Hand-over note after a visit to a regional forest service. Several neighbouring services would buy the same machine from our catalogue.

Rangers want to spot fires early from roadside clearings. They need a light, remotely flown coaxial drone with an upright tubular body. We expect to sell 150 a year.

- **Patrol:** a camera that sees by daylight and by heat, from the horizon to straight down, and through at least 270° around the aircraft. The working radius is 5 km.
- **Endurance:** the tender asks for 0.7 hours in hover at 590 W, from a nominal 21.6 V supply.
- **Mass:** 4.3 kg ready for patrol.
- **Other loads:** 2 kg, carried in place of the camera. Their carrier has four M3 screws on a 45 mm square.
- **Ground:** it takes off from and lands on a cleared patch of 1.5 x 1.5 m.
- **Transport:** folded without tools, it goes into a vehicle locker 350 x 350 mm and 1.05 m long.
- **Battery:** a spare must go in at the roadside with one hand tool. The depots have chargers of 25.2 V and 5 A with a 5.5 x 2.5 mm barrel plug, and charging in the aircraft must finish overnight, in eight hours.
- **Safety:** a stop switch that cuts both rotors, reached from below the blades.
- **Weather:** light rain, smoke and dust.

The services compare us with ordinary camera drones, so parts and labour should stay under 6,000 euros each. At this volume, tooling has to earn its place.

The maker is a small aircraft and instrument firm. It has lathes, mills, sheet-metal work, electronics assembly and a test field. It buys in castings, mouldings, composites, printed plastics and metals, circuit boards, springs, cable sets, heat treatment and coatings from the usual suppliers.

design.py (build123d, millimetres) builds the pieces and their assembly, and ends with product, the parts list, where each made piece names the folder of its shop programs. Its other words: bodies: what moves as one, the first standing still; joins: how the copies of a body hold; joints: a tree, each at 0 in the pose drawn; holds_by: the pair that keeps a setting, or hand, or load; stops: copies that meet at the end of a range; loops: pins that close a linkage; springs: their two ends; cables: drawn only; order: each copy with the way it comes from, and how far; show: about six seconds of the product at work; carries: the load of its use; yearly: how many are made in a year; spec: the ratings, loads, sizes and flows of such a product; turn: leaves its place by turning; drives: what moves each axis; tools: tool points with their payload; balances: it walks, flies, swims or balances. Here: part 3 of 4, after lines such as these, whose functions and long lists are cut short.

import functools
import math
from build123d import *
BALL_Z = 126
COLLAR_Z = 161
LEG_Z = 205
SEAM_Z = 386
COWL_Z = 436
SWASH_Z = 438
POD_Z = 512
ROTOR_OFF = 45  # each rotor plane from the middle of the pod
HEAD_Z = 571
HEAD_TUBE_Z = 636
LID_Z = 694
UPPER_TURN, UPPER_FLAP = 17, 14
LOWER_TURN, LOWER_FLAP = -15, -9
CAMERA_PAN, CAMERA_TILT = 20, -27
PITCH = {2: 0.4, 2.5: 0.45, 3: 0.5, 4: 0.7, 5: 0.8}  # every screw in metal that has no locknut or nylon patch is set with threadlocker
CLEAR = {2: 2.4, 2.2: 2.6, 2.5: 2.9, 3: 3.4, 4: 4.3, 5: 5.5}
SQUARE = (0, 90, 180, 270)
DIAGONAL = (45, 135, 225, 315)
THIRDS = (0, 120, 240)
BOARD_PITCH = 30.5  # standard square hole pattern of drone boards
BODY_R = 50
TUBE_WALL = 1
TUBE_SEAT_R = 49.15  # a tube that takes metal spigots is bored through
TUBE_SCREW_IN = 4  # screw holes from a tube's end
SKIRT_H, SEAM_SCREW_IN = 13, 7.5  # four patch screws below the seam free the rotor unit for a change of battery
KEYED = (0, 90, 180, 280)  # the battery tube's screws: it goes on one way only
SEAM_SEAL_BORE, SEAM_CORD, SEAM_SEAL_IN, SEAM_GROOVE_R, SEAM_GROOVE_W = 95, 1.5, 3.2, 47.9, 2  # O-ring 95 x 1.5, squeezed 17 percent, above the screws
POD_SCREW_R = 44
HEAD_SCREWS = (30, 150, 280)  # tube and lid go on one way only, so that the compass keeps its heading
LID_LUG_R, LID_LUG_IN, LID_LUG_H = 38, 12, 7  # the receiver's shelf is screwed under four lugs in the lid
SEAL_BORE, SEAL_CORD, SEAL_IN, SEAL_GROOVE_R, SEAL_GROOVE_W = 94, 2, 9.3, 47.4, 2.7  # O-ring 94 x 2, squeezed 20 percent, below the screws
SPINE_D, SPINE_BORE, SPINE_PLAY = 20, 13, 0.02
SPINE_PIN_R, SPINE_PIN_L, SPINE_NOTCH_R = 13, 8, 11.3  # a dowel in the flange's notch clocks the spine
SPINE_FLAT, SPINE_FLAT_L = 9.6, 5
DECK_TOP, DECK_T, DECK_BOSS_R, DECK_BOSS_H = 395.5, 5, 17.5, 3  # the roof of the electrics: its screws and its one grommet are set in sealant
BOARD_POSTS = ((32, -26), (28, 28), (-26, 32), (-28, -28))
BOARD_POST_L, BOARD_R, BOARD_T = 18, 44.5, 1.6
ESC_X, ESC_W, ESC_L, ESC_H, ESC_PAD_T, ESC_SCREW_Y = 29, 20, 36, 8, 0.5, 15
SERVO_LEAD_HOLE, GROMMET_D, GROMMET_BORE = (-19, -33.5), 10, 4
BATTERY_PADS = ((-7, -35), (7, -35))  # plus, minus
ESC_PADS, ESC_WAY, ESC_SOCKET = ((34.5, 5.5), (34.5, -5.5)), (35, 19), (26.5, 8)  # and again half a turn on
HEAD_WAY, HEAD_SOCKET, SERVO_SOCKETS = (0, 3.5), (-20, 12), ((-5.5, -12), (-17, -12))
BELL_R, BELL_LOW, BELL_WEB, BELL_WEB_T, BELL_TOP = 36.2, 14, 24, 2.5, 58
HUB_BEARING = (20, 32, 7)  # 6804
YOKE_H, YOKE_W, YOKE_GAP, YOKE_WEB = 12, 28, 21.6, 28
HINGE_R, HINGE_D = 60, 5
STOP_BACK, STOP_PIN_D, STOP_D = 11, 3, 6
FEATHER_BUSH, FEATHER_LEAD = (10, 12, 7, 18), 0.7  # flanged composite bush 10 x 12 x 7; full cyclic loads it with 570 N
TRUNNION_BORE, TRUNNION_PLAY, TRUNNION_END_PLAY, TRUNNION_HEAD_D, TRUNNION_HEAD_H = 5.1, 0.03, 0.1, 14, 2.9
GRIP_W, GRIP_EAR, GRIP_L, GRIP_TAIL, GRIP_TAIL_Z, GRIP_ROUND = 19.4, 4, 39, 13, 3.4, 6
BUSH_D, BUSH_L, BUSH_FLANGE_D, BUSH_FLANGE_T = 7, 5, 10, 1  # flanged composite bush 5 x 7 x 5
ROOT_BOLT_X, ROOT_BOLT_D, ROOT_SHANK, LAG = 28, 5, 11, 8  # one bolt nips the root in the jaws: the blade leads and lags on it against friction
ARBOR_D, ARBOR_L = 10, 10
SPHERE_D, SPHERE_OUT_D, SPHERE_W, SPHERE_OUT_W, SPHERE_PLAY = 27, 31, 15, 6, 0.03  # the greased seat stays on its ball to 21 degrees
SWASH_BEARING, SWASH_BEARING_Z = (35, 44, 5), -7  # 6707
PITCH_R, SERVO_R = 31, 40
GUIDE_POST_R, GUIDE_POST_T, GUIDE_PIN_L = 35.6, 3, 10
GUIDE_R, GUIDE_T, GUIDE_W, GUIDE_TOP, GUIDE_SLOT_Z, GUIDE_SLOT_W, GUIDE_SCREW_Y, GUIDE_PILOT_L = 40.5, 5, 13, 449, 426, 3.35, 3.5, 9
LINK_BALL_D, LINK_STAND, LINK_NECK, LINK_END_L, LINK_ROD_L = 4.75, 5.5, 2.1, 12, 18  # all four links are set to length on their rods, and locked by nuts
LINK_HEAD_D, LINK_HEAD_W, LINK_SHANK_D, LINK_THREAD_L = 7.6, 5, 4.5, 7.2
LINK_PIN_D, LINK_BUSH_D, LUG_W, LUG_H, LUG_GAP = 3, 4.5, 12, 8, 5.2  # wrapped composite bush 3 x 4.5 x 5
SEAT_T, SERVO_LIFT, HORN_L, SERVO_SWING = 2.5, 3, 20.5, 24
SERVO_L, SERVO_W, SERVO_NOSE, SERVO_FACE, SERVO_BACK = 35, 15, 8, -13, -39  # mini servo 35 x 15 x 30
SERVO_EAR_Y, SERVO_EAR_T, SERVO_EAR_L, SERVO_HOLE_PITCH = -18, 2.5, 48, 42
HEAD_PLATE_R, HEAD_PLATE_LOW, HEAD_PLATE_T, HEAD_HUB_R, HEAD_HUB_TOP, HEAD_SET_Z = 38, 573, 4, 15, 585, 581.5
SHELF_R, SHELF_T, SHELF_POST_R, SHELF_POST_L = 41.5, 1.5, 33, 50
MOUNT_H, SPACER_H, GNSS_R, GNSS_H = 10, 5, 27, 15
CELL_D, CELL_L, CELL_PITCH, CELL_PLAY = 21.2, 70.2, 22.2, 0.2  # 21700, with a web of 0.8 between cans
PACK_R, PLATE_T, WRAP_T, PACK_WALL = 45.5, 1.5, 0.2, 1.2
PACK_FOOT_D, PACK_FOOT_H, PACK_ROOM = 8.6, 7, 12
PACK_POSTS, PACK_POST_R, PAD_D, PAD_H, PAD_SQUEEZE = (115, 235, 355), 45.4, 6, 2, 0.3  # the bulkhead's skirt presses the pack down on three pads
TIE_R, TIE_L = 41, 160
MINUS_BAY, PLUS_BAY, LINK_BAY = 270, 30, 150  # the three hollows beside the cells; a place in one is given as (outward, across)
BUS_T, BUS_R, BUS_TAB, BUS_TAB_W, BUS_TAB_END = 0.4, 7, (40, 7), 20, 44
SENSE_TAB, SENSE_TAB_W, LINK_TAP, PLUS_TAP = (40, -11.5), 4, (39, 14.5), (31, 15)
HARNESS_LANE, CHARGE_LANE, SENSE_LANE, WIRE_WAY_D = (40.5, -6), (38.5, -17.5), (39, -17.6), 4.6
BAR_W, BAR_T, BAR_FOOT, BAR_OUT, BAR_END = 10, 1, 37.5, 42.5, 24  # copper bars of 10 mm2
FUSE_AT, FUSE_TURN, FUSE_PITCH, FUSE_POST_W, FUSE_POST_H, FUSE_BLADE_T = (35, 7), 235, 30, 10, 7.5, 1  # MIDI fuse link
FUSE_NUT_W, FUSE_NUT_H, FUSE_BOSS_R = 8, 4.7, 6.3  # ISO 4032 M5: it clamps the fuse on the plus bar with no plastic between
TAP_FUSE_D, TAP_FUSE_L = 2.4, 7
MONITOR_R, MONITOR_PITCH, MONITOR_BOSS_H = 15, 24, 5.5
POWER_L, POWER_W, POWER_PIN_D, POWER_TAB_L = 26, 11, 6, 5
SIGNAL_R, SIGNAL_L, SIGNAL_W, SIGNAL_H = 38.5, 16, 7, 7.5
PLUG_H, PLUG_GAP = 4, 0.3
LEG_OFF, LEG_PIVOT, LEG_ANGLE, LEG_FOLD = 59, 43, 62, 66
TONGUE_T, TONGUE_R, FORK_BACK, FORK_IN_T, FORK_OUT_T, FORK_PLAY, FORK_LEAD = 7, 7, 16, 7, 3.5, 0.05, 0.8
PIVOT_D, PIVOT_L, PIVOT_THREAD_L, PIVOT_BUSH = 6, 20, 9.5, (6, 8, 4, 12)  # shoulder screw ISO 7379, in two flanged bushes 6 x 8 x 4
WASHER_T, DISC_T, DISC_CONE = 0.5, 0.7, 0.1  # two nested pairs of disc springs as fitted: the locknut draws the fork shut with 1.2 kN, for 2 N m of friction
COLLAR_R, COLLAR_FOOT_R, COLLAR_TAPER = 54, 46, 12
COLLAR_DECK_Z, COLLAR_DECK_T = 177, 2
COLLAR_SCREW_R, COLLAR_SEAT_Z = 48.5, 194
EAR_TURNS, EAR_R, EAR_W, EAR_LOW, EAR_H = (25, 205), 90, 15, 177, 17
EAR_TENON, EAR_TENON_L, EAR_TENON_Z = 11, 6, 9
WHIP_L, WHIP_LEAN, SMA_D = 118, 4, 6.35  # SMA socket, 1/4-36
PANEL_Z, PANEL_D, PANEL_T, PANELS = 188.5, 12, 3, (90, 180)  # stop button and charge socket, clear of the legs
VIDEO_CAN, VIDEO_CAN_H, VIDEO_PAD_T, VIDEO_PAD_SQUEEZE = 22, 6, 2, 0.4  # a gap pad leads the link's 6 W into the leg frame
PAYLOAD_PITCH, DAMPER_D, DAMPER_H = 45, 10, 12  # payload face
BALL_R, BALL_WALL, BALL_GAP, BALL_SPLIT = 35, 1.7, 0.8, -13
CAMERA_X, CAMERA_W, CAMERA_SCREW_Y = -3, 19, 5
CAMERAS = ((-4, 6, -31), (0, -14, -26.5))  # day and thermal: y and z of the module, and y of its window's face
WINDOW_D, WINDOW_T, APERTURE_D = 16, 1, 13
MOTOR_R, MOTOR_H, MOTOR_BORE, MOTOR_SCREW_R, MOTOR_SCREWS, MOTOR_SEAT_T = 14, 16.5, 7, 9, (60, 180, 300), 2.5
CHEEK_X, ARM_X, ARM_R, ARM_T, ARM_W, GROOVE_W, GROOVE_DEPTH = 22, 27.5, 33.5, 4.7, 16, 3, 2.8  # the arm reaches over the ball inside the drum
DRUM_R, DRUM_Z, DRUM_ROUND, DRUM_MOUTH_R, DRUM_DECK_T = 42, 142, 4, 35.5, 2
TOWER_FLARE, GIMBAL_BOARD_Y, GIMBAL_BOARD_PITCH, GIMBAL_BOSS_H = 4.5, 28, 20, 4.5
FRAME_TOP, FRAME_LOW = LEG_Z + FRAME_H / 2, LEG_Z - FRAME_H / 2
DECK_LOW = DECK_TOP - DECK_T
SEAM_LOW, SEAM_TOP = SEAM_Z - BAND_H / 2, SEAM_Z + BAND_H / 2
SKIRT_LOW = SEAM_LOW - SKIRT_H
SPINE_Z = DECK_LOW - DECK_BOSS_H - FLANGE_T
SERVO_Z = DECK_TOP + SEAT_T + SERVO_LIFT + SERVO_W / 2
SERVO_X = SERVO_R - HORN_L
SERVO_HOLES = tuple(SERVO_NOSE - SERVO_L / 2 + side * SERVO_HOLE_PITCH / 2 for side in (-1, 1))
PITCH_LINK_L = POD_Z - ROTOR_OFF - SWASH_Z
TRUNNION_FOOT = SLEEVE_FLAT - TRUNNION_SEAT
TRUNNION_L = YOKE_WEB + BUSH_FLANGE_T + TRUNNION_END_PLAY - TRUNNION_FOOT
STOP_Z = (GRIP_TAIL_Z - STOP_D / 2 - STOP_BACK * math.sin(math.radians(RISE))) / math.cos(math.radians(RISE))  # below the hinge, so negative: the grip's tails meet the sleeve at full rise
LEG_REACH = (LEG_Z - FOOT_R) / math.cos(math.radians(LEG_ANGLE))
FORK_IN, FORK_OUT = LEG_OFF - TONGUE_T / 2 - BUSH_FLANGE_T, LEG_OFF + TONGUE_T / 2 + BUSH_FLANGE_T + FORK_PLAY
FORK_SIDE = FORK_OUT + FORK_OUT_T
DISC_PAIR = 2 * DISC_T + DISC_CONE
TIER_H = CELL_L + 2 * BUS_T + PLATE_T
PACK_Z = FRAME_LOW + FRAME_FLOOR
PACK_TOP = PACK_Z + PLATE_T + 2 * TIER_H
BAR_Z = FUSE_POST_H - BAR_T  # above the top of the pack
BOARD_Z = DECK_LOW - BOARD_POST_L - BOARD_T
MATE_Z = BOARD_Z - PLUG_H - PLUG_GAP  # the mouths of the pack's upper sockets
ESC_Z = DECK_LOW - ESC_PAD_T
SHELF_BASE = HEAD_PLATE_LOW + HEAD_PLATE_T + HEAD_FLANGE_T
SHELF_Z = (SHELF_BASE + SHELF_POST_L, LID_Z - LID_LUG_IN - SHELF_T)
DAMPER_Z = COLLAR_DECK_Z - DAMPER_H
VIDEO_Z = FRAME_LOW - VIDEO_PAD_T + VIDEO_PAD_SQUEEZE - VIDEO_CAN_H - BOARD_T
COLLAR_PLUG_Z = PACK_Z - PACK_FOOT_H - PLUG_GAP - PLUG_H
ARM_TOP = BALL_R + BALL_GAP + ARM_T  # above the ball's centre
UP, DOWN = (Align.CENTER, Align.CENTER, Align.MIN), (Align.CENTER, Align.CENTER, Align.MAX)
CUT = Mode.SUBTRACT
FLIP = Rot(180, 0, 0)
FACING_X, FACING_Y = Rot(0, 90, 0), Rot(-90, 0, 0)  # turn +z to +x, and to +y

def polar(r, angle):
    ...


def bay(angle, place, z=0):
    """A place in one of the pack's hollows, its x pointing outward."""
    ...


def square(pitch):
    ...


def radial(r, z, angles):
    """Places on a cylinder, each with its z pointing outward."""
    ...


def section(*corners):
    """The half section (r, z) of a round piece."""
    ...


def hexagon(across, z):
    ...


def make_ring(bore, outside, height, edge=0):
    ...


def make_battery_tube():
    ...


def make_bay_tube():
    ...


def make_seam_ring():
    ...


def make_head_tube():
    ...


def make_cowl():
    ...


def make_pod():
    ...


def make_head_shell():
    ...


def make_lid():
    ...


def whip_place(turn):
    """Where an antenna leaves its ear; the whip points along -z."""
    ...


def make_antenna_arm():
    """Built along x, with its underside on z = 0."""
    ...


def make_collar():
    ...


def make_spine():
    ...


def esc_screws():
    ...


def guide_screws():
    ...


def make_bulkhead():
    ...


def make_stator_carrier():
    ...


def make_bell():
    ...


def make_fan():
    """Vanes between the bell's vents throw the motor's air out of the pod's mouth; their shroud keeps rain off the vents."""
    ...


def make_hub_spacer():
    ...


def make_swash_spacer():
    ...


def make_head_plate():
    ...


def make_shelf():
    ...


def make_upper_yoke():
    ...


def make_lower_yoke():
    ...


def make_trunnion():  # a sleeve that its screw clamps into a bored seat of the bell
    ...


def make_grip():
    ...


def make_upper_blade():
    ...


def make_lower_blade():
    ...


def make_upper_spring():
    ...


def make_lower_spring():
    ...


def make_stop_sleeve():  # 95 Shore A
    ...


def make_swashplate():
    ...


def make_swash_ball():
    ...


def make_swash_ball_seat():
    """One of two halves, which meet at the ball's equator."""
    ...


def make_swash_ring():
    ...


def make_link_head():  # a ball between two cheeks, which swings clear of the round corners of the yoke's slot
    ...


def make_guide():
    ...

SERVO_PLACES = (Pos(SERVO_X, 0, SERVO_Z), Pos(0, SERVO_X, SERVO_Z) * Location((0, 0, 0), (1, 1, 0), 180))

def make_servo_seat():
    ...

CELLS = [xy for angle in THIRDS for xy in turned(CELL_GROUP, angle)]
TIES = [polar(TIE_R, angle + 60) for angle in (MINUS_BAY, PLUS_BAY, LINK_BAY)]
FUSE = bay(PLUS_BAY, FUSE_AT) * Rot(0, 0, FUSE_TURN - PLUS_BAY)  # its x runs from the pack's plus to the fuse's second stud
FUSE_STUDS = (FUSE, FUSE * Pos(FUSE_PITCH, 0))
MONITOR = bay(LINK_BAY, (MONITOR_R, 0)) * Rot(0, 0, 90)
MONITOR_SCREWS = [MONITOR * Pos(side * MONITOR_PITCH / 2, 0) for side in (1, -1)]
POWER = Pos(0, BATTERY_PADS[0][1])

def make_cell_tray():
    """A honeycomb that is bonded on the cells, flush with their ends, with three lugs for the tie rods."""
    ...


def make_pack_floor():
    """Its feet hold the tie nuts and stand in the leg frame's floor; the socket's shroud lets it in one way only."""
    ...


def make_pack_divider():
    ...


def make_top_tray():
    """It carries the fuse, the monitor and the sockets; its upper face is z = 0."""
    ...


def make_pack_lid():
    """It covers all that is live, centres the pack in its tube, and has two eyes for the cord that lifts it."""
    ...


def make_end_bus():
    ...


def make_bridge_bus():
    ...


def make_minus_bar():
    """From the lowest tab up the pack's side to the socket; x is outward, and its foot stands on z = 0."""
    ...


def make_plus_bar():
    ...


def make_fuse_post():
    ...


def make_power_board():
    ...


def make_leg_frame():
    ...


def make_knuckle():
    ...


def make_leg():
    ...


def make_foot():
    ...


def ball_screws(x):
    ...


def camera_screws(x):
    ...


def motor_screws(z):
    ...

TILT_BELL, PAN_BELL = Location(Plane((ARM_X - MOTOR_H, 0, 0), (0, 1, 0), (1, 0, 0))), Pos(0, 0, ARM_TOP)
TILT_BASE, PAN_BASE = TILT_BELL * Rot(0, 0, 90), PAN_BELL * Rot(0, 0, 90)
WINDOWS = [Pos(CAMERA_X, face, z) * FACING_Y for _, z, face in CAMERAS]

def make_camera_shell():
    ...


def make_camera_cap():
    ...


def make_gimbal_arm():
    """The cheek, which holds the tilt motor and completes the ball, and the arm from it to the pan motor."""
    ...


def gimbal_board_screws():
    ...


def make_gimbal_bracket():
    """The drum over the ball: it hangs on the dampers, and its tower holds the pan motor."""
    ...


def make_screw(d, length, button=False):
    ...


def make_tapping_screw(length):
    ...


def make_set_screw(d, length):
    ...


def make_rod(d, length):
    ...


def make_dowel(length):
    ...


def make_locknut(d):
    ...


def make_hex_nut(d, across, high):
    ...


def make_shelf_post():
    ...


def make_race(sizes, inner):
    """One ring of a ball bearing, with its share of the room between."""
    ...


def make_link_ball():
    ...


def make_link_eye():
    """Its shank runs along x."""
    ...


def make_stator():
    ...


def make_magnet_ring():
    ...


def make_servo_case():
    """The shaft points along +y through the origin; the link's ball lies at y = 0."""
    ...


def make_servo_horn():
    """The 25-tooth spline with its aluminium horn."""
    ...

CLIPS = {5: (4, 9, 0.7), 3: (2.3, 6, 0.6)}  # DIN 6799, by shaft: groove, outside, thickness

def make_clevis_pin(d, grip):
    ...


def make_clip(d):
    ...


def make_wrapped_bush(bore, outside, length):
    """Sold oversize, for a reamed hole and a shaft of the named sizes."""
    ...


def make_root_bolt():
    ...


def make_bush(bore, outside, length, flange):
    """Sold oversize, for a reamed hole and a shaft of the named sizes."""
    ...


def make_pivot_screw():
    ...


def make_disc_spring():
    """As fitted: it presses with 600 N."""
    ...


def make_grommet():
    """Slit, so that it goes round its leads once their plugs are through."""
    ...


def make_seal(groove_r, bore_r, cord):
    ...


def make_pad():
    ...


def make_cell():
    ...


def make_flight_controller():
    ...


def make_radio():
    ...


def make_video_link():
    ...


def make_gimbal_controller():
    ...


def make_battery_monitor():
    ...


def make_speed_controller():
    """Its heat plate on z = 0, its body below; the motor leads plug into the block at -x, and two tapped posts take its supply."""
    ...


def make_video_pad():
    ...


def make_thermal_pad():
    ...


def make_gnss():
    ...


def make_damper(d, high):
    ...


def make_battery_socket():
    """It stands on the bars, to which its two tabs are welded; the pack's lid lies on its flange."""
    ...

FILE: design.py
def make_battery_plug():
    """It hangs under the board, its two stubs soldered in."""
    with BuildPart() as plug:
        with BuildSketch():
            RectangleRounded(POWER_L, POWER_W, 2)
        extrude(amount=-PLUG_H)
        with Locations(*[(x, 0) for x, _ in BATTERY_PADS]):
            Cylinder(POWER_PIN_D / 2, PLUG_H + 8, align=DOWN)
            Cylinder(2.15, BOARD_T + 1, align=UP)
        chamfer(plug.edges().group_by(Axis.Z)[0], 1)
    return plug.part


def make_signal_socket():
    """Its mouth is z = 0, and looks up."""
    with BuildPart() as socket:
        with BuildSketch():
            RectangleRounded(SIGNAL_W, SIGNAL_L, 1)
        extrude(amount=-SIGNAL_H)
        Box(SIGNAL_W - 2.4, SIGNAL_L - 2.4, 5.5, align=DOWN, mode=CUT)
    return socket.part


def make_signal_plug():
    """Its back is z = 0, and its nose points down."""
    with BuildPart() as plug:
        with BuildSketch():
            RectangleRounded(SIGNAL_W, SIGNAL_L, 1)
        extrude(amount=-PLUG_H)
        Box(SIGNAL_W - 2.4, SIGNAL_L - 2.4, PLUG_H + 5, align=DOWN)
        chamfer(plug.edges().group_by(Axis.Z)[0], 1)
    return plug.part


def make_pack_wrap():
    return make_ring(2 * PACK_R, 2 * (PACK_R + WRAP_T), PACK_TOP - PACK_Z)


def make_tap_fuse():
    with BuildPart() as fuse:
        Cylinder(TAP_FUSE_D / 2, TAP_FUSE_L, align=UP)
    return fuse.part


def make_fuse():
    with BuildPart() as fuse:
        with BuildSketch():
            RectangleRounded(41, 12, 3)
        extrude(amount=FUSE_BLADE_T)
        with Locations((0, 0, FUSE_BLADE_T + 1)):
            Box(16, 12, 8.3, align=DOWN)
        with Locations((-FUSE_PITCH / 2, 0), (FUSE_PITCH / 2, 0)):
            Hole(CLEAR[5] / 2)
    return fuse.part


def make_charge_socket():
    with BuildPart() as socket:
        revolve(section((0, -14), (PANEL_D / 2, -14), (PANEL_D / 2, 0), (6.9, 0), (6.9, 2, -0.5), (3.15, 2), (3.15, -8), (1.2, -8), (1.2, 1), (0, 1)), Axis.Z)
        with Locations((0, 0, -14), (4, 0, -14)):
            Box(0.4, 2.2, 4.5, align=DOWN)
    return socket.part


def make_antenna_socket():
    with BuildPart() as socket:
        Cylinder(SMA_D / 2, 7, align=UP)
        extrude(hexagon(8, 0), amount=-1.5)
        Cylinder(SMA_D / 2, 7, align=DOWN)
    return socket.part


def make_whip():
    with BuildPart() as whip:
        revolve(section((SMA_D / 2, -1.5), (4.5, -1.5, -0.4), (4.5, -20), (2.8, -28), (2, -WHIP_L, 1.6), (0, -WHIP_L), (0, -7.5), (SMA_D / 2, -7.5)), Axis.Z)
    return whip.part


def make_button_body():
    with BuildPart() as body:
        revolve(section((0, -18), (5, -18), (5, -12), (PANEL_D / 2, -12), (PANEL_D / 2, 0), (7, 0), (7, 1.5, -0.6), (4.55, 1.5), (4.55, -3), (0, -3)), Axis.Z)
        with Locations((0, -2.5, -18), (0, 2.5, -18)):
            Box(2, 0.6, 5, align=DOWN)
    return body.part


def make_button_cap():
    with BuildPart() as cap:
        revolve(section((0, -1.5), (4.5, -1.5), (4.5, 1.8, 0.4), (0, 1.8)), Axis.Z)
    return cap.part


def make_motor_bell():
    with BuildPart() as bell:
        revolve(section((MOTOR_BORE / 2, 0), (MOTOR_R, 0, -0.8), (MOTOR_R, 11), (MOTOR_R - 2.5, 11), (MOTOR_R - 2.5, 4.5), (MOTOR_BORE / 2 + 1, 4.5), (MOTOR_BORE / 2 + 1, MOTOR_H - 1),
                        (MOTOR_BORE / 2, MOTOR_H - 1)), Axis.Z)
        with Locations(*motor_screws(0)):
            Hole(2 / 2, 4.2)
    return bell.part


def make_motor_base():
    with BuildPart() as base:
        revolve(section((MOTOR_BORE / 2 + 1.03, 4.55), (MOTOR_R - 2.8, 4.9), (MOTOR_R - 2.8, 11.4), (MOTOR_R, 11.4), (MOTOR_R, MOTOR_H, -0.5), (MOTOR_BORE / 2, MOTOR_H),
                        (MOTOR_BORE / 2, MOTOR_H - 0.95), (MOTOR_BORE / 2 + 1.03, MOTOR_H - 0.95)), Axis.Z)
        with Locations(*motor_screws(MOTOR_H)):
            Hole(2 / 2, 4.5)
    return base.part


def make_camera(lens):
    """Looks along -y."""
    with BuildPart() as camera:
        Box(CAMERA_W, CAMERA_W + 1, CAMERA_W)
        fillet(camera.edges().filter_by(Axis.Y), 1.5)
        with Locations(FACING_Y):
            Cylinder(lens / 2, 21, align=DOWN)
        with Locations(*[Pos(-CAMERA_W / 2, side * CAMERA_SCREW_Y) * FACING_X for side in (1, -1)]):
            Hole(2 / 2, 4.5)
    return camera.part


def make_window():
    with BuildPart() as window:
        Cylinder(WINDOW_D / 2, WINDOW_T, align=UP)
    return window.part


# ---------------------------------------------------------------- where everything lies

def at(z):
    return Pos(0, 0, z)


POD = at(POD_Z)
UPPER_BELL, LOWER_BELL = POD * Rot(0, 0, UPPER_TURN), POD * Rot(0, 0, LOWER_TURN) * FLIP
UPPER_YOKE, LOWER_YOKE = at(POD_Z + ROTOR_OFF) * Rot(0, 0, UPPER_TURN), at(POD_Z - ROTOR_OFF) * Rot(0, 0, LOWER_TURN)
HALVES = (Rot(0, 0, 0), Rot(0, 0, 180))
HINGES = [hub * half * Pos(HINGE_R, 0) for hub in (UPPER_YOKE, LOWER_YOKE) for half in HALVES]
GRIPS = [hinge * Rot(0, -flap, 0) for hinge, flap in zip(HINGES, (UPPER_FLAP, UPPER_FLAP, LOWER_FLAP, LOWER_FLAP))]
STOPS = [hinge * Pos(-STOP_BACK, 0, STOP_Z) for hinge in HINGES]
HUB_BEARINGS = [bell * at(z) for bell in (UPPER_BELL, LOWER_BELL) for z in (BELL_WEB, BELL_TOP - HUB_BEARING[2])]
TRUNNIONS = [LOWER_YOKE * place for place in radial(TRUNNION_FOOT, 0, (0, 180))]
SWASH = at(SWASH_Z)
SWASH_RING = SWASH * Rot(0, 0, LOWER_TURN)
LINK_HEADS = [LOWER_YOKE * half * Pos(0, PITCH_R) for half in HALVES]
# A ball's z runs along its screw, and its x along the link
PITCH_BALLS = [SWASH_RING * half * Location(Plane((0, PITCH_R, 0), (0, 0, 1), (0, 1, 0))) for half in HALVES]
LINK_SITES = (((SERVO_R, 0), (0, 1, 0)), ((0, SERVO_R), (1, 0, 0)))
HORN_BALLS = [Location(Plane((*xy, SERVO_Z), (0, 0, 1), way)) for xy, way in LINK_SITES]
SWASH_BALLS = [Location(Plane((*xy, SWASH_Z), (0, 0, -1), way)) for xy, way in LINK_SITES]
LINK_BALLS = [*PITCH_BALLS, *HORN_BALLS, *SWASH_BALLS]
# The middle of each link's rod, and half of what lies bare between its two ends
LINK_RODS = [*[(head * at(-PITCH_LINK_L / 2), PITCH_LINK_L / 2 - LINK_END_L) for head in LINK_HEADS],
             *[(Pos(*xy, (SERVO_Z + SWASH_Z) / 2), (SWASH_Z - SERVO_Z) / 2 - LINK_END_L) for xy, _ in LINK_SITES]]
ESCS = [half * Pos(ESC_X, 0, ESC_Z) for half in HALVES]
LOW_ENDS = [PACK_Z + PLATE_T + BUS_T + tier * TIER_H for tier in (0, 1)]  # of the cells
HIGH_ENDS = [z + CELL_L for z in LOW_ENDS]
TIERS = [at(z) * Rot(0, 0, angle) for z, angle in zip(LOW_ENDS, (MINUS_BAY, LINK_BAY))]
TIER_LINK = bay(LINK_BAY, BUS_TAB, HIGH_ENDS[0])
ON_PACK = at(PACK_TOP)
MONITOR_BOARD = ON_PACK * at(MONITOR_BOSS_H) * MONITOR
# A fuse stands on each tap of the pack, from 3.6 to 18 V, and on its two poles
TAPS = (bay(PLUS_BAY, SENSE_TAB, HIGH_ENDS[0]) * FLIP, bay(LINK_BAY, SENSE_TAB, LOW_ENDS[0]), bay(LINK_BAY, LINK_TAP, LOW_ENDS[1]),
        bay(MINUS_BAY, SENSE_TAB, HIGH_ENDS[1]) * FLIP, bay(PLUS_BAY, SENSE_TAB, LOW_ENDS[1]))
POLE_TAPS = (bay(PLUS_BAY, PLUS_TAP, HIGH_ENDS[1] + BUS_T), bay(MINUS_BAY, (BAR_END, BUS_TAB[1]), PACK_TOP + BAR_Z + TAP_FUSE_D / 2 + 0.1) * FACING_X * FLIP)
SIGNAL = bay(LINK_BAY, (SIGNAL_R, 0))
PIVOTS = [Rot(0, 0, angle) * Pos(LEG_PIVOT, LEG_OFF, LEG_Z) for angle in SQUARE]
LEGS = [pivot * Rot(0, -LEG_ANGLE, 0) for pivot in PIVOTS]
BUTTON, CHARGE_SOCKET = radial(COLLAR_R, PANEL_Z, PANELS)
BALL = at(BALL_Z)
ARM = BALL * Rot(0, 0, CAMERA_PAN)
CAMERA = ARM * Rot(-CAMERA_TILT, 0, 0)
FLIGHT_Z = SHELF_Z[0] + SHELF_T + MOUNT_H
RADIO_Z = SHELF_Z[0] - SPACER_H
GIMBAL_BOARD_Z = DAMPER_Z + GIMBAL_BOSS_H


def on(points, z):
    return [Pos(x, y, z) for x, y in points]


def clip_place(d):
    """In its pin's groove, beyond the far face of the fork."""
    return at(-CLIPS[d][2] - 0.125)


SHELF_POSTS = [polar(SHELF_POST_R, angle) for angle in DIAGONAL]
LID_LUGS = [polar(LID_LUG_R, angle) for angle in DIAGONAL]
TUBE_SCREWS = [*radial(BODY_R, FRAME_TOP + TUBE_SCREW_IN, KEYED), *radial(BODY_R, SEAM_TOP + TUBE_SCREW_IN, SQUARE)]
SEAM_SCREWS = radial(BODY_R, SEAM_LOW - SEAM_SCREW_IN, KEYED)
PIVOT_SIDES = [pivot * Pos(0, FORK_SIDE - LEG_OFF) * FACING_Y for pivot in PIVOTS]
DISCS = [at(WASHER_T + z) * q for z, q in ((DISC_PAIR, FLIP), (DISC_PAIR - DISC_T, FLIP), (DISC_PAIR, at(0)), (DISC_PAIR + DISC_T, at(0)))]
COVER_SCREWS = [*radial(BODY_R, COWL_Z - TUBE_SCREW_IN, DIAGONAL), *radial(BODY_R, HEAD_TUBE_Z + TUBE_SCREW_IN, HEAD_SCREWS), *radial(BODY_R, LID_Z - TUBE_SCREW_IN, HEAD_SCREWS)]
SERVO_SCREWS = [place * Pos(x, SERVO_EAR_Y - SERVO_EAR_T) * FACING_Y * FLIP for place in SERVO_PLACES for x in SERVO_HOLES]
MOTOR_BOLTS = [*[CAMERA * TILT_BELL * p * FLIP for p in motor_screws(0.5 - MOTOR_SEAT_T)], *[ARM * TILT_BASE * p for p in motor_screws(MOTOR_H + MOTOR_SEAT_T)],
               *[ARM * PAN_BELL * p * FLIP for p in motor_screws(-MOTOR_SEAT_T)], *[BALL * PAN_BASE * p for p in motor_screws(MOTOR_H + MOTOR_SEAT_T)]]

if __name__ == "__main__":
    tray, cell, end_bus, bridge_bus, grip, bush = make_cell_tray(), make_cell(), make_end_bus(), make_bridge_bus(), make_grip(), make_bush(HINGE_D, BUSH_D, BUSH_L, BUSH_FLANGE_D)
    once = functools.cache(lambda make, *sizes: make(*sizes))  # one solid for all copies of a piece
    assembly = Compound(children=[
        at(SEAM_Z) * make_bulkhead(),  # Bulkhead-1
        at(SPINE_Z) * make_spine(),  # Spine-1
        Pos(0, SPINE_PIN_R, SPINE_Z) * make_dowel(SPINE_PIN_L),  # Spine pin-1
        at(FRAME_TOP) * make_battery_tube(),  # Battery tube-1
        at(SEAM_LOW) * make_seam_ring(),  # Seam ring-1
        at(SEAM_TOP) * make_bay_tube(),  # Bay tube-1
        at(COWL_Z) * make_cowl(),  # Cowl-1
        POD * make_pod(),  # Pod-1
        at(HEAD_Z) * make_head_shell(),  # Head shell-1
        at(HEAD_TUBE_Z) * make_head_tube(),  # Head tube-1
        at(LID_Z) * make_lid(),  # Lid-1
        at(LID_Z - SEAL_IN) * make_seal(SEAL_GROOVE_R, BODY_R - TUBE_WALL, SEAL_CORD),  # Lid seal-1
        at(SEAM_LOW - SEAM_SEAL_IN) * make_seal(SEAM_GROOVE_R, TUBE_SEAT_R, SEAM_CORD),  # Seam seal-1
        at(COLLAR_Z) * make_collar(),  # Collar-1
        *[p * make_screw(2.5, 4, True) for p in TUBE_SCREWS],  # Tube screw
        *[p * make_screw(3, 6, True) for p in SEAM_SCREWS],  # Seam screw
        *[p * make_tapping_screw(6.5) for p in COVER_SCREWS],  # Cover screw
        *[p * make_screw(2.5, 12) for p in radial(POD_SCREW_R, POD_Z, DIAGONAL)],  # Pod screw

        POD * make_stator_carrier(),  # Stator carrier-1
        radial(SPINE_FLAT + 8, POD_Z, (90,))[0] * make_set_screw(3, 8),  # Carrier screw-1
        *[p * once(make_stator) for p in (POD, POD * Rot(0, 180, 0))],  # Stator
        *[p * once(make_magnet_ring) for p in (UPPER_BELL, LOWER_BELL)],  # Magnet ring
        *[p * once(make_bell) for p in (UPPER_BELL, LOWER_BELL)],  # Bell
        *[p * at(BELL_WEB + BELL_WEB_T) * once(make_fan) for p in (UPPER_BELL, LOWER_BELL)],  # Fan
        *[p * once(make_race, HUB_BEARING, True) for p in HUB_BEARINGS],  # Hub bearing inner
        *[p * once(make_race, HUB_BEARING, False) for p in HUB_BEARINGS],  # Hub bearing outer
        *[p * at(HUB_BEARING[2]) * once(make_hub_spacer) for p in HUB_BEARINGS[::2]],  # Hub spacer
        UPPER_YOKE * make_upper_yoke(),  # Upper yoke-1
        *[UPPER_YOKE * p * make_screw(5, 16) for p in radial(YOKE_WEB, 0, (0, 180))],  # Yoke screw
        LOWER_YOKE * make_lower_yoke(),  # Lower yoke-1
        *[p * once(make_trunnion) for p in TRUNNIONS],  # Trunnion
        *[p * at(TRUNNION_L + TRUNNION_HEAD_H) * make_screw(5, 20) for p in TRUNNIONS],  # Trunnion screw
        *[p * at(YOKE_WEB - TRUNNION_FOOT) * once(make_bush, *FEATHER_BUSH) for p in TRUNNIONS],  # Feather bush
        *[p * Pos(0, -YOKE_W / 2) * FACING_Y * once(make_dowel, YOKE_W) for p in STOPS],  # Stop pin
        *[p * Pos(0, 0.3 - YOKE_GAP / 2) * FACING_Y * once(make_stop_sleeve) for p in STOPS],  # Stop sleeve
        *[p * Pos(0, YOKE_W / 2) * FACING_Y * once(make_clevis_pin, HINGE_D, YOKE_W) for p in HINGES],  # Hinge pin
        *[p * Pos(0, -YOKE_W / 2) * FACING_Y * clip_place(HINGE_D) * once(make_clip, HINGE_D) for p in HINGES],  # Hinge clip
        *[p * Pos(0, -ARBOR_L / 2) * FACING_Y * once(make_ring, HINGE_D + 0.2, ARBOR_D, ARBOR_L) for p in HINGES],  # Spring arbor
        *[p * grip for p in GRIPS[:2]],  # Upper grip
        *[p * grip for p in GRIPS[2:]],  # Lower grip
        *[p * half * Pos(0, GRIP_W / 2) * FACING_Y * bush for p in GRIPS for half in HALVES],  # Hinge bush
        *[p * make_upper_blade() for p in GRIPS[:2]],  # Upper blade
        *[p * make_lower_blade() for p in GRIPS[2:]],  # Lower blade
        *[p * Pos(ROOT_BOLT_X, 0, -BUSH_L / 2) * once(make_wrapped_bush, ROOT_BOLT_D, BUSH_D, BUSH_L) for p in GRIPS],  # Root bush
        *[p * Pos(ROOT_BOLT_X, 0, -YOKE_H / 2) * FLIP * once(make_root_bolt) for p in GRIPS],  # Root bolt
        *[p * Pos(ROOT_BOLT_X, 0, YOKE_H / 2) * once(make_locknut, ROOT_BOLT_D) for p in GRIPS],  # Root nut
        *[p * once(make_upper_spring) for p in HINGES[:2]],  # Upper spring
        *[p * once(make_lower_spring) for p in HINGES[2:]],  # Lower spring

        SWASH * make_swash_ball(),  # Swash ball-1
        *[SWASH * p * once(make_swash_ball_seat) for p in (FLIP, at(0))],  # Swash ball seat
        SWASH * at(SPHERE_W / 2) * make_swash_spacer(),  # Swash spacer-1
        SWASH * make_swashplate(),  # Swashplate-1
        SWASH * at(SWASH_BEARING_Z) * make_race(SWASH_BEARING, True),  # Swash bearing inner-1
        SWASH_RING * at(SWASH_BEARING_Z) * make_race(SWASH_BEARING, False),  # Swash bearing outer-1
        SWASH_RING * make_swash_ring(),  # Swash ring-1
        radial(GUIDE_POST_R, SWASH_Z, (180,))[0] * make_dowel(GUIDE_PIN_L),  # Guide pin-1
        Pos(-GUIDE_R - GUIDE_T / 2, 0, DECK_TOP) * make_guide(),  # Guide-1
        *[p * FLIP * make_tapping_screw(13) for p in on(guide_screws(), DECK_LOW)],  # Guide screw
        *[p * once(make_link_head) for p in LINK_HEADS],  # Link head
        *[p * FACING_X * at(-LINK_HEAD_W / 2) * once(make_wrapped_bush, LINK_PIN_D, LINK_BUSH_D, LINK_HEAD_W) for p in LINK_HEADS],  # Link bush
        *[p * FACING_X * at(LUG_W / 2) * once(make_clevis_pin, LINK_PIN_D, LUG_W) for p in LINK_HEADS],  # Link pin
        *[p * FACING_X * at(-LUG_W / 2) * clip_place(LINK_PIN_D) * Rot(0, 0, -90) * once(make_clip, LINK_PIN_D) for p in LINK_HEADS],  # Link clip
        *[p * once(make_link_ball) for p in LINK_BALLS],  # Link ball
        *[p * once(make_link_eye) for p in LINK_BALLS],  # Link eye
        *[p * at(LINK_NECK) * make_screw(2, 12) for p in LINK_BALLS],  # Ball screw
        *[p * at(LINK_ROD_L / 2) * once(make_rod, 2.5, LINK_ROD_L) for p, _ in LINK_RODS],  # Link rod
        *[p * at(z) * once(make_hex_nut, 2.5, 5, 2) for p, bare in LINK_RODS for z in (-bare, bare - 2)],  # Link nut
        at(DECK_TOP) * make_servo_seat(),  # Servo seat-1
        *[p * once(make_servo_case) for p in SERVO_PLACES],  # Servo
        *[p * once(make_servo_horn) for p in SERVO_PLACES],  # Servo horn
        *[p * make_tapping_screw(8) for p in SERVO_SCREWS],  # Servo screw
        Pos(*SERVO_LEAD_HOLE, DECK_TOP) * make_grommet(),  # Deck bush-1

        *[p * once(make_thermal_pad) for p in ESCS],  # Thermal pad
        *[p * once(make_speed_controller) for p in ESCS],  # Speed controller
        *[p * FLIP * make_screw(2, 6) for p in on(esc_screws(), ESC_Z - 2)],  # Controller screw
        *[p * once(make_hex_nut, 3, 5.5, BOARD_POST_L) for p in on(BOARD_POSTS, BOARD_Z + BOARD_T)],  # Board post
        *[Pos(x, y, DECK_TOP + SEAT_T * (min(x, y) < 0)) * make_screw(3, 12, True) for x, y in BOARD_POSTS],  # Seat screw
        at(BOARD_Z) * make_power_board(),  # Power board-1
        *[p * FLIP * make_screw(3, 6, True) for p in on(BOARD_POSTS, BOARD_Z)],  # Board screw
        *[half * p * FLIP * make_screw(3, 6, True) for half in HALVES for p in on(ESC_PADS, BOARD_Z)],  # Terminal screw
        at(BOARD_Z) * POWER * make_battery_plug(),  # Battery plug-1
        *[SIGNAL * p * once(make_signal_plug) for p in (at(BOARD_Z), at(COLLAR_PLUG_Z) * FLIP)],  # Signal plug

        at(POD_Z + BELL_TOP) * make_head_plate(),  # Head plate-1
        radial(SPINE_FLAT + 6, HEAD_SET_Z, (90,))[0] * make_set_screw(3, 6),  # Head screw-1
        at(HEAD_HUB_TOP) * make_hex_nut(SPINE_D, 24, 5),  # Spine nut-1
        *[p * once(make_shelf_post) for p in on(SHELF_POSTS, SHELF_BASE)],  # Shelf post
        *[at(z) * once(make_shelf) for z in SHELF_Z],  # Shelf
        *[p * make_screw(3, 6, True) for p in on(SHELF_POSTS, SHELF_Z[0] + SHELF_T)],  # Shelf screw
        *[p * FLIP * make_tapping_screw(6.5) for p in on(LID_LUGS, SHELF_Z[1])],  # Lug screw
        *[p * once(make_damper, 8, MOUNT_H) for p in on(square(BOARD_PITCH), FLIGHT_Z - MOUNT_H)],  # Board mount
        at(FLIGHT_Z) * make_flight_controller(),  # Flight controller-1
        *[p * make_screw(3, 5, True) for p in on(square(BOARD_PITCH), FLIGHT_Z + BOARD_T)],  # Flight board screw
        *[p * once(make_ring, 3.2, 6, SPACER_H) for p in on(square(BOARD_PITCH), RADIO_Z)],  # Radio spacer
        at(RADIO_Z) * FLIP * make_radio(),  # Radio-1
        *[p * FLIP * make_screw(3, 12, True) for p in on(square(BOARD_PITCH), RADIO_Z - BOARD_T)],  # Radio screw
        at(SHELF_Z[1] + SHELF_T) * make_gnss(),  # Satellite receiver-1
        *[p * FLIP * make_screw(3, 6, True) for p in on(square(BOARD_PITCH), SHELF_Z[1])],  # Receiver screw

        at(PACK_Z) * make_pack_floor(),  # Pack floor-1
        at(PACK_Z + TIER_H) * make_pack_divider(),  # Pack divider-1
        ON_PACK * make_top_tray(),  # Top tray-1
        ON_PACK * make_pack_lid(),  # Pack lid-1
        at(PACK_Z) * make_pack_wrap(),  # Pack wrap-1
        *[Pos(*polar(PACK_POST_R, angle), SKIRT_LOW - PAD_H + PAD_SQUEEZE) * FLIP * once(make_pad) for angle in PACK_POSTS],  # Pack pad
        *[tier * p * tray for tier in TIERS for p in (at(0), at(CELL_L) * FLIP)],  # Cell tray
        *[tier * Pos(x, y) * (at(CELL_L) * FLIP if k // 4 == 1 else at(0)) * cell for tier in TIERS for k, (x, y) in enumerate(CELLS)],  # Cell
        *[tier * p * end_bus for tier in TIERS for p in (at(-BUS_T), at(CELL_L) * Rot(0, 0, THIRDS[2]))],  # End bus
        *[tier * p * bridge_bus for tier in TIERS for p in (at(-BUS_T) * Rot(0, 0, THIRDS[1]), at(CELL_L))],  # Bridge bus
        TIER_LINK * at(BUS_T) * make_ring(CLEAR[4], 9, PLATE_T),  # Tier washer-1
        TIER_LINK * FLIP * make_screw(4, 8, True),  # Tier screw-1
        TIER_LINK * at(2 * BUS_T + PLATE_T) * make_locknut(4),  # Tier nut-1
        bay(MINUS_BAY, (0, BUS_TAB[1]), LOW_ENDS[0]) * make_minus_bar(),  # Minus bar-1
        ON_PACK * at(BAR_Z) * make_plus_bar(),  # Plus bar-1
        ON_PACK * at(-PLATE_T) * FUSE * make_fuse_post(),  # Fuse post-1
        ON_PACK * at(BAR_Z - FUSE_NUT_H) * FUSE_STUDS[1] * make_hex_nut(5, FUSE_NUT_W, FUSE_NUT_H),  # Fuse nut-1
        ON_PACK * FUSE * Pos(FUSE_PITCH / 2, 0, FUSE_POST_H) * make_fuse(),  # Main fuse-1
        *[ON_PACK * p * at(FUSE_POST_H + FUSE_BLADE_T) * make_screw(5, 8, True) for p in FUSE_STUDS],  # Fuse screw
        *[p * once(make_tap_fuse) for p in TAPS],  # Tap fuse
        *[p * once(make_tap_fuse) for p in POLE_TAPS],  # Monitor fuse
        MONITOR_BOARD * make_battery_monitor(),  # Battery monitor-1
        *[ON_PACK * p * at(MONITOR_BOSS_H + BOARD_T) * make_tapping_screw(6.5) for p in MONITOR_SCREWS],  # Monitor screw
        ON_PACK * at(FUSE_POST_H) * POWER * make_battery_socket(),  # Battery socket-1
        *[SIGNAL * p * once(make_signal_socket) for p in (at(MATE_Z), at(PACK_Z - PACK_FOOT_H) * FLIP)],  # Signal socket
        *[p * once(make_rod, 3, TIE_L) for p in on(TIES, (PACK_Z + PACK_TOP + PLATE_T + TIE_L) / 2)],  # Tie rod
        *[p * once(make_locknut, 3) for p in (*[q * FLIP for q in on(TIES, PACK_Z)], *on(TIES, PACK_TOP + PLATE_T))],  # Tie nut

        at(LEG_Z) * make_leg_frame(),  # Leg frame-1
        *[p * once(make_knuckle) for p in LEGS],  # Knuckle
        *[p * at(-LEG_REACH) * once(make_leg) for p in LEGS],  # Leg

        *[p * at(-LEG_REACH) * once(make_foot) for p in LEGS],  # Foot
        *[p * half * Pos(0, TONGUE_T / 2) * FACING_Y * once(make_bush, *PIVOT_BUSH) for p in PIVOTS for half in HALVES],  # Pivot bush
        *[p * once(make_ring, PIVOT_D + 0.1, 12, WASHER_T) for p in PIVOT_SIDES],  # Pivot washer
        *[p * q * once(make_disc_spring) for p in PIVOT_SIDES for q in DISCS],  # Disc spring
        *[p * at(WASHER_T + 2 * DISC_PAIR - PIVOT_L) * once(make_pivot_screw) for p in PIVOT_SIDES],  # Pivot screw
        *[p * at(FORK_IN - FORK_IN_T - FORK_SIDE) * FLIP * once(make_locknut, 5) for p in PIVOT_SIDES],  # Pivot nut

        *[Pos(*polar(COLLAR_SCREW_R, angle), COLLAR_SEAT_Z) * FLIP * make_screw(3, 10) for angle in DIAGONAL],  # Collar screw
        *[at(EAR_LOW) * Rot(0, 0, turn) * once(make_antenna_arm) for turn in EAR_TURNS],  # Antenna arm
        *[whip_place(turn) * once(make_antenna_socket) for turn in EAR_TURNS],  # Antenna socket
        *[whip_place(turn) * once(make_whip) for turn in EAR_TURNS],  # Whip
        BUTTON * make_button_body(),  # Stop button-1
        BUTTON * make_button_cap(),  # Stop button cap-1
        BUTTON * at(-PANEL_T - 3) * make_hex_nut(PANEL_D, 14, 3),  # Button nut-1
        CHARGE_SOCKET * make_charge_socket(),  # Charge socket-1
        CHARGE_SOCKET * at(-PANEL_T - 4.3) * make_hex_nut(PANEL_D, 14, 4.3),  # Socket nut-1
        at(VIDEO_Z) * make_video_link(),  # Video link-1
        at(VIDEO_Z + BOARD_T + VIDEO_CAN_H) * make_video_pad(),  # Video pad-1
        *[p * make_tapping_screw(6.5) for p in on(square(BOARD_PITCH), VIDEO_Z + BOARD_T)],  # Video board screw
        *[p * once(make_damper, DAMPER_D, DAMPER_H) for p in on(square(PAYLOAD_PITCH), DAMPER_Z)],  # Damper
        *[p * make_screw(3, 6, True) for p in on(square(PAYLOAD_PITCH), COLLAR_DECK_Z + COLLAR_DECK_T)],  # Damper screw
        *[p * FLIP * make_screw(3, 6, True) for p in on(square(PAYLOAD_PITCH), DAMPER_Z - DRUM_DECK_T)],  # Bracket screw
        BALL * make_gimbal_bracket(),  # Gimbal bracket-1
        Pos(0, GIMBAL_BOARD_Y, GIMBAL_BOARD_Z) * make_gimbal_controller(),  # Gimbal controller-1
        *[p * make_tapping_screw(6.5) for p in on(gimbal_board_screws(), GIMBAL_BOARD_Z + BOARD_T)],  # Gimbal board screw
        *[p * once(make_motor_base) for p in (ARM * TILT_BASE, BALL * PAN_BASE)],  # Gimbal motor
        *[p * once(make_motor_bell) for p in (CAMERA * TILT_BELL, ARM * PAN_BELL)],  # Gimbal motor bell
        *[p * make_screw(2, 5) for p in MOTOR_BOLTS],  # Motor screw
        ARM * make_gimbal_arm(),  # Gimbal arm-1
        CAMERA * make_camera_shell(),  # Camera shell-1
        CAMERA * make_camera_cap(),  # Camera cap-1
        *[CAMERA * p * make_tapping_screw(9.5) for p in ball_screws(BALL_SPLIT - 2.5)],  # Cap screw
        CAMERA * Pos(CAMERA_X, *CAMERAS[0][:2]) * make_camera(13),  # Day camera-1
        CAMERA * Pos(CAMERA_X, *CAMERAS[1][:2]) * make_camera(14),  # Thermal camera-1
        *[CAMERA * p * make_screw(2, 6) for p in camera_screws(CAMERA_X - CAMERA_W / 2 - 2.5)],  # Camera screw
        CAMERA * WINDOWS[0] * make_window(),  # Day window-1
        CAMERA * WINDOWS[1] * make_window(),  # Thermal window-1
    ])


# ---------------------------------------------------------------- the product

def copies(name, first, last=None):
    return [f"{name}-{k}" for k in (range(first, last + 1) if last else range(1, first + 1))]


def spot(place, x=0, y=0, z=0):
    return [round(v, 4) for v in (place * Pos(x, y, z)).position]


def way(place, x=0, y=0, z=1):
    return [round(v, 6) for v in (place * Pos(x, y, z)).position - place.position]


def made(name, material, finish, **more):
    return {"folder": name.lower().replace(" ", "_"), "material": material, "finish": finish, **more}


def unit(name, material, finish, grams, *threads):
    return {"bought": name, "material": material, "finish": finish, "grams": grams, **({"threads": list(threads)} if threads else {})}


def thread(d, place, start, end, male=False, pitch=None):
    return {"male": male, "d": d, "pitch": pitch or PITCH[d], "from": spot(place, z=start), "to": spot(place, z=end)}


def put(names, side=(0, 0, 1), travel=40):
    return {"put": names if isinstance(names, list) else [names], "from": list(side), "travel": travel}


def drive_in(names, places, travel=20):
    """Screws and pins, each along its own axis."""
    return [put(name, way(place), travel) for name, place in zip(names, places)]


def hinge(name, parent, child, place, axis, **more):
    return {"name": name, "type": "hinge", "on": parent, "moves": child, "at": spot(place), "axis": way(place, *axis), **more}


AL, HARD_AL, STAINLESS = "aluminium 6061-T6", "aluminium 7075-T6", "stainless steel 303"
YELLOW, BLACK, DARK, BRIGHT = "#f2b705 paint", "black plastic", "black anodised", "aluminium"
ORIGIN, BELOW, CHEEK_SIDE, CAP_SIDE = at(0), (0, 0, -1), way(ARM, 1, 0, 0), way(ARM, -1, 0, 0)
MOTOR = "frameless brushless outrunner motor 6212, 220 rpm/V, 24 V, 30 A, 42 A for a minute, bore 30"
SERVO = "digital mini servo 35 x 15 x 30, metal gears, 7.4 V, 1 N m, with aluminium horn"
GIMBAL_MOTOR = "hollow-shaft brushless gimbal motor 2208 with magnetic encoder, 12 V, 0.04 N m"
BALL_LINK = "ball link rod end 4.75 mm, M2.5, with stand-off ball"
COMPOSITE = "mild steel strip with sintered bronze and PTFE lining"
CHARGE_JACK = "DC barrel socket, panel 5.5 x 2.5, M12, 30 V 5 A"
THIN = "thin section ball bearing 6707-2RS 35 x 44 x 5"
STOP_BUTTON = "latching stop switch, red, 12 mm barrel, 36 V 2 A"
BLADES = ("upper blade 1", "upper blade 2", "lower blade 1", "lower blade 2")
GRIP_NAMES, BLADE_NAMES, SPRING_NAMES = ([f"{rotor} {name}-{k}" for rotor in ("Upper", "Lower") for k in (1, 2)] for name in ("grip", "blade", "spring"))
GRIP_BODIES = [name.replace("blade", "grip") for name in BLADES]
YOKE_NAMES, ROTOR_BODIES = ("Upper yoke-1",) * 2 + ("Lower yoke-1",) * 2, ("upper rotor",) * 2 + ("rocker",) * 2
FLAPS = (UPPER_FLAP,) * 2 + (LOWER_FLAP,) * 2


def hinge_parts(*numbers):
    return [f"{name}-{k}" for name in ("Stop pin", "Stop sleeve", "Hinge pin", "Hinge clip", "Spring arbor") for k in numbers]


def tier_steps(k):
    """All but the bus that is a pole of the pack."""
    low, high = 2 * k + 1, 2 * k + 2
    return {"group": f"tier {k + 1}", "steps": [put(f"Cell tray-{low}"), put(copies("Cell", 12 * k + 1, 12 * k + 12), travel=80), put(f"Cell tray-{high}"),
                                                put(f"Bridge bus-{high}"), put(f"Bridge bus-{low}", BELOW), put(f"End bus-{k + 2}", BELOW if k else (0, 0, 1))]}


def bell_steps(k):
    """k: 1 upper, 2 lower."""
    out = 1 if k == 1 else -1
    first, second = ([f"Hub bearing outer-{n}", f"Hub bearing inner-{n}"] for n in (2 * k - 1, 2 * k))
    return [put(f"Bell-{k}"), put(f"Magnet ring-{k}", (0, 0, -out)), put(first, (0, 0, -out)), put(f"Hub spacer-{k}", (0, 0, out)), put(second, (0, 0, out)),
            put(f"Fan-{k}", (0, 0, out))]


def stop_steps(k):
    return [put(f"Stop sleeve-{k + 1}"), put(f"Stop pin-{k + 1}", way(HINGES[k], 0, 1, 0))]


def blade_steps(k):
    n, grip, across, under = k + 1, GRIPS[k], way(GRIPS[k], 0, 1, 0), way(GRIPS[k], 0, 0, -1)
    return [{"group": f"grip {n}", "steps": [
                put(GRIP_NAMES[k]), put(f"Hinge bush-{2 * n - 1}", across, 10), put(f"Hinge bush-{2 * n}", way(grip, 0, -1, 0), 10),
                {"group": f"spring {n}", "steps": [put(SPRING_NAMES[k]), put(f"Spring arbor-{n}", across, 15)]}, put(f"@spring {n}", under)]},
            put(f"@grip {n}", way(grip, 1, 0, 0)), put(f"Hinge pin-{n}", across), put(f"Hinge clip-{n}", way(HINGES[k], -1, 0, 0), 12),
            {"group": BLADES[k], "steps": [put(BLADE_NAMES[k]), put(f"Root bush-{n}", way(grip), 10)]},
            put("@" + BLADES[k], way(grip, 1, 0, 0)), put(f"Root bolt-{n}", under), put(f"Root nut-{n}", way(grip))]


def ball_end(k):
    return [f"Link eye-{k}", f"Link ball-{k}"]


def rod_parts(k):
    return [f"Link rod-{k}", *copies("Link nut", 2 * k - 1, 2 * k)]


def rod_steps(k):
    rod, low, high = rod_parts(k)
    return [put(rod), put(low, BELOW), put(high)]


def leg_steps(k):
    n, down, out, side, inward = k + 1, way(LEGS[k], 0, 0, -1), way(PIVOTS[k], 1, 0, 0), way(PIVOT_SIDES[k]), way(PIVOT_SIDES[k], 0, 0, -1)
    return [{"group": f"leg {n}", "steps": [put(f"Knuckle-{n}"), put(f"Pivot bush-{2 * n - 1}", side, 10), put(f"Pivot bush-{2 * n}", inward, 10), put(f"Leg-{n}", down), put(f"Foot-{n}", down)]},
            {"group": f"pivot {n}", "steps": [put(f"Pivot screw-{n}"), *[put(f"Disc spring-{4 * k + j}", inward, 35) for j in (4, 3, 1, 2)], put(f"Pivot washer-{n}", inward, 35)]},
            put(f"@leg {n}", out), put(f"@pivot {n}", side, 35),
            {"put": [f"Pivot nut-{n}"], "path": [[7 * v for v in inward], [20 * v for v in out]]}]


def cable(d, colour, *corners, bodies=None):
    """A cable from end to end, with a bend of a little over three diameters at each corner."""
    points = [Vector(*corner) for corner in corners]
    runs = [(b - a).normalized() for a, b in zip(points, points[1:])]
    marks = [(0, points[0], runs[0])]
    for k, (before, after) in enumerate(zip(runs, runs[1:]), 1):
        reach = 3.05 * d * math.tan(math.radians(before.get_angle(after) / 2))
        marks += [(k, points[k] - before * reach, before), (k, points[k] + after * reach, after)]
    marks.append((-1, points[-1], runs[-1]))
    return {"d": d, "finish": colour + " rubber",
            "through": [[bodies[k] if bodies else "frame", [round(v, 2) for v in point], [round(v, 3) for v in run]] for k, point, run in marks]}


def on_pack(*corners):
    """Corners whose heights are counted from the top of the pack."""
    return [(x, y, PACK_TOP + z) for x, y, z in corners]


def in_bay(angle, *corners):
    return [spot(Rot(0, 0, angle), *corner) for corner in corners]


def under_monitor(x, y, d):
    """A wire's end, lying on its pad."""
    return spot(MONITOR_BOARD, x, y, -d / 2)


def sense_wire(k, angle, lane, *corners):
    """From the fuse on a tap, up a lane beside the cells and along the top tray to a pad under the monitor, whose place is the last corner."""
    start = spot(TAPS[k], z=TAP_FUSE_L)
    turn = spot(TAPS[k], z=TAP_FUSE_L + 4)
    hanging = [turn, *in_bay(angle, (*lane, turn[2]))] if turn[2] < start[2] else []
    return cable(1, "white", start, *hanging, *in_bay(angle, (*lane, PACK_TOP + 2)), *on_pack(*corners[:-1]), under_monitor(*corners[-1], 1))


def charge_wire(side, colour):
    """From the pack's lower socket to the monitor."""
    x, y = CHARGE_LANE[0] + 0.4 * side, CHARGE_LANE[1] + 0.8 * side
    low = LOW_ENDS[0]
    return cable(1.6, colour, *in_bay(LINK_BAY, (SIGNAL_R, side - 4, PACK_Z - PACK_FOOT_H + SIGNAL_H), (SIGNAL_R, side - 4, low + 10), (35.5, side - 10.5, low + 25), (x, y, low + 45), (x, y, PACK_TOP + 4)),
                 under_monitor(side - 13, -9, 1.6))


def servo_core(k, n, colour):
    """One core of a servo's flat lead, n from -1 to 1: down through the deck's grommet and the power board, and under it to its socket."""
    (x, y), (to_x, to_y), case = SERVO_LEAD_HOLE, SERVO_SOCKETS[k], SERVO_X + SERVO_NOSE - SERVO_L
    x, y, low = x + 0.6 - 1.2 * k, y + 1.15 * n, SOCKET_Z - 1 + 1.15 * n
    start = ((y, case), (y, y)) if k else ((case, y),)
    return cable(1.1, colour, *[(*corner, SERVO_LEAD_Z) for corner in (*start, (x, y))], (x, y, low), (to_x + 2 * n, to_y - 8, SOCKET_Z), (to_x + 2 * n, to_y - 4, SOCKET_Z))


def in_collar(across):
    """Where a lead leaves the collar's plug."""
    return in_bay(LINK_BAY, *[(SIGNAL_R - SIGNAL_W / 2 - out, across, COLLAR_PLUG_Z + PLUG_H / 2) for out in (0, 7)])


def in_turret(place, *corners):
    return [spot(place, *corner) for corner in corners]


def over_tower(x, y, layer):
    """From y along the tower's roof, and down into the pan motor's hollow shaft; layer: -1 on the roof."""
    z = ROOF_LEAD_Z + 0.65 * layer
    return [(x, y, z), (x, -0.65 * layer, z)]


def along_arm(lane, layer):
    """On through that shaft and along the arm's groove; lane: 1 on the groove's floor, -1 at its mouth."""
    middle, y = GROOVE_DEPTH / 2 + 0.65 * lane, -0.65 * layer
    r, x = BALL_R + BALL_GAP + middle, ARM_X + middle
    bend = [polar(r, angle) for angle in (78, 66, 54)]
    return in_turret(ARM, (0.65 * lane, y, r), *[(out, y, z) for out, z in bend], (x, y, math.sqrt(r * r - x * x)), (x, y, 0.7 - 0.7 * (lane < 0)))


def tilt_lead(layer):
    y = GIMBAL_PORTS[0] + 0.65 * layer
    return cable(1.2, "black", (0.65, y, GIMBAL_PORT_Z), *over_tower(0.65, y, layer), *along_arm(1, layer), *in_turret(ARM, (ARM_X - 0.5, -2.7 * layer, -0.8)),
                 bodies=["frame"] * 3 + ["gimbal arm"] * 7)


def camera_lead(layer):
    """Unbroken from the video link through both hollow shafts, where it twists, to a loop behind its camera."""
    (y, z, _), gap, back = CAMERAS[layer < 0], CAMERA_X + CAMERA_W / 2 + 1.25, CAMERA_W
    x, out = 0.25 - 0.9 * layer, GIMBAL_PORTS[1] - 0.65 * layer
    return cable(1.2, "grey", (x, 18.5, PORT_Z + 1.4), (x, out, PORT_Z + 1.4), *over_tower(-0.65, out, layer), *along_arm(-1, layer),
                 *in_turret(CAMERA, (gap, 0, 0.8 * layer), (gap, back, 5 * layer), (CAMERA_X, back, z), (CAMERA_X, y + (CAMERA_W + 1) / 2, z)),
                 bodies=["frame"] * 4 + ["gimbal arm"] * 6 + ["camera"] * 4)


SOCKET_Z, ESC_LEAD_Z, PHASE_Z, SERVO_LEAD_Z = BOARD_Z - 2.2, ESC_Z - 5, ESC_Z - 9.7, SERVO_Z + 2
PORT_Z, DUCT_Z, CORD_Z = VIDEO_Z + 4, EAR_LOW + EAR_TENON_Z + 2.4, PACK_TOP + PACK_ROOM + PACK_WALL + 1.4
GIMBAL_PORT_Z, GIMBAL_PORTS, FLIGHT_PORT_Z = GIMBAL_BOARD_Z + BOARD_T + 3, (GIMBAL_BOARD_Y - 6.5, GIMBAL_BOARD_Y - 1.5), FLIGHT_Z + 4
ROOF_LEAD_Z = BALL_Z + ARM_TOP + MOTOR_H + MOTOR_SEAT_T + 1.4

# Rails. Pack, 6S4P: 21.6 V, 27 A in hover, 87 A peak. Tabs of 8 mm2, a bolted copper washer between the tiers and bars of 10 mm2 lead it through the 100 A fuse
#   to the blind-mate socket, and so to the power board, whose two transistors switch it all.
#   From the board's step-down converters, 3 A each behind a 5 A fuse: 5 V for the head and the cameras, 7.4 V for the servos, 12 V for the video link and the gimbal.
# Rotor motors, 42 A peak: a 60 A speed controller each, screwed to the board by its posts, with three 14 AWG PTFE leads up the spine. No brakes; no encoders (sensorless).
# Servos, 1.5 A stalled, with their own position sensors: the 7.4 V rail and the flight controller's pulses, by three-core leads from the power board.
# Gimbal motors, 0.6 A, and their encoders: two leads each from the gimbal controller. Cameras: a lead each from the video link, with 5 V and video.
# Flight controller with its gyroscopes and barometer: the 12-core head cable (5 V, four pulses, volts, amps, CAN); radio and receiver plug into it.
# Battery monitor with thermistor: the pack's poles behind 7 A fuses, a sense wire behind a 0.5 A fuse on each tap, and isolated CAN. It switches the charge,
#   25.2 V and 5 A from the socket in the collar. Its relay lies in the stop loop: in flight it only warns; on the ground it cuts off at 3 V a cell or 60 C.
# Video link: the payload lead, with 12 V, 5 V and CAN, which passes through the pack from socket to socket; a coaxial lead to each whip.
# Stop button: two cores by the same way; it opens the transistors' gate circuit, and so cuts every drive.
CABLES = [
    # In the pack
    sense_wire(0, PLUS_BAY, SENSE_LANE, (11, -11, 2), (0, -7, 2), (3, 9)),
    sense_wire(1, LINK_BAY, SENSE_TAB, (-8, -9)),
    sense_wire(2, LINK_BAY, LINK_TAP, (9, -9)),
    sense_wire(3, MINUS_BAY, SENSE_LANE, (-15, -16, 2), (12, 7)),
    sense_wire(4, PLUS_BAY, SENSE_TAB, (11, -9.5, 2), (2, -6, 2), (0, 9)),
    cable(1.6, "red", spot(POLE_TAPS[0], z=TAP_FUSE_L), *on_pack((6, 23, 3)), under_monitor(-12, 7, 1.6)),
    cable(1.6, "black", spot(POLE_TAPS[1], z=TAP_FUSE_L), *on_pack((1, -12, 2.5)), under_monitor(7, 9, 1.6)),
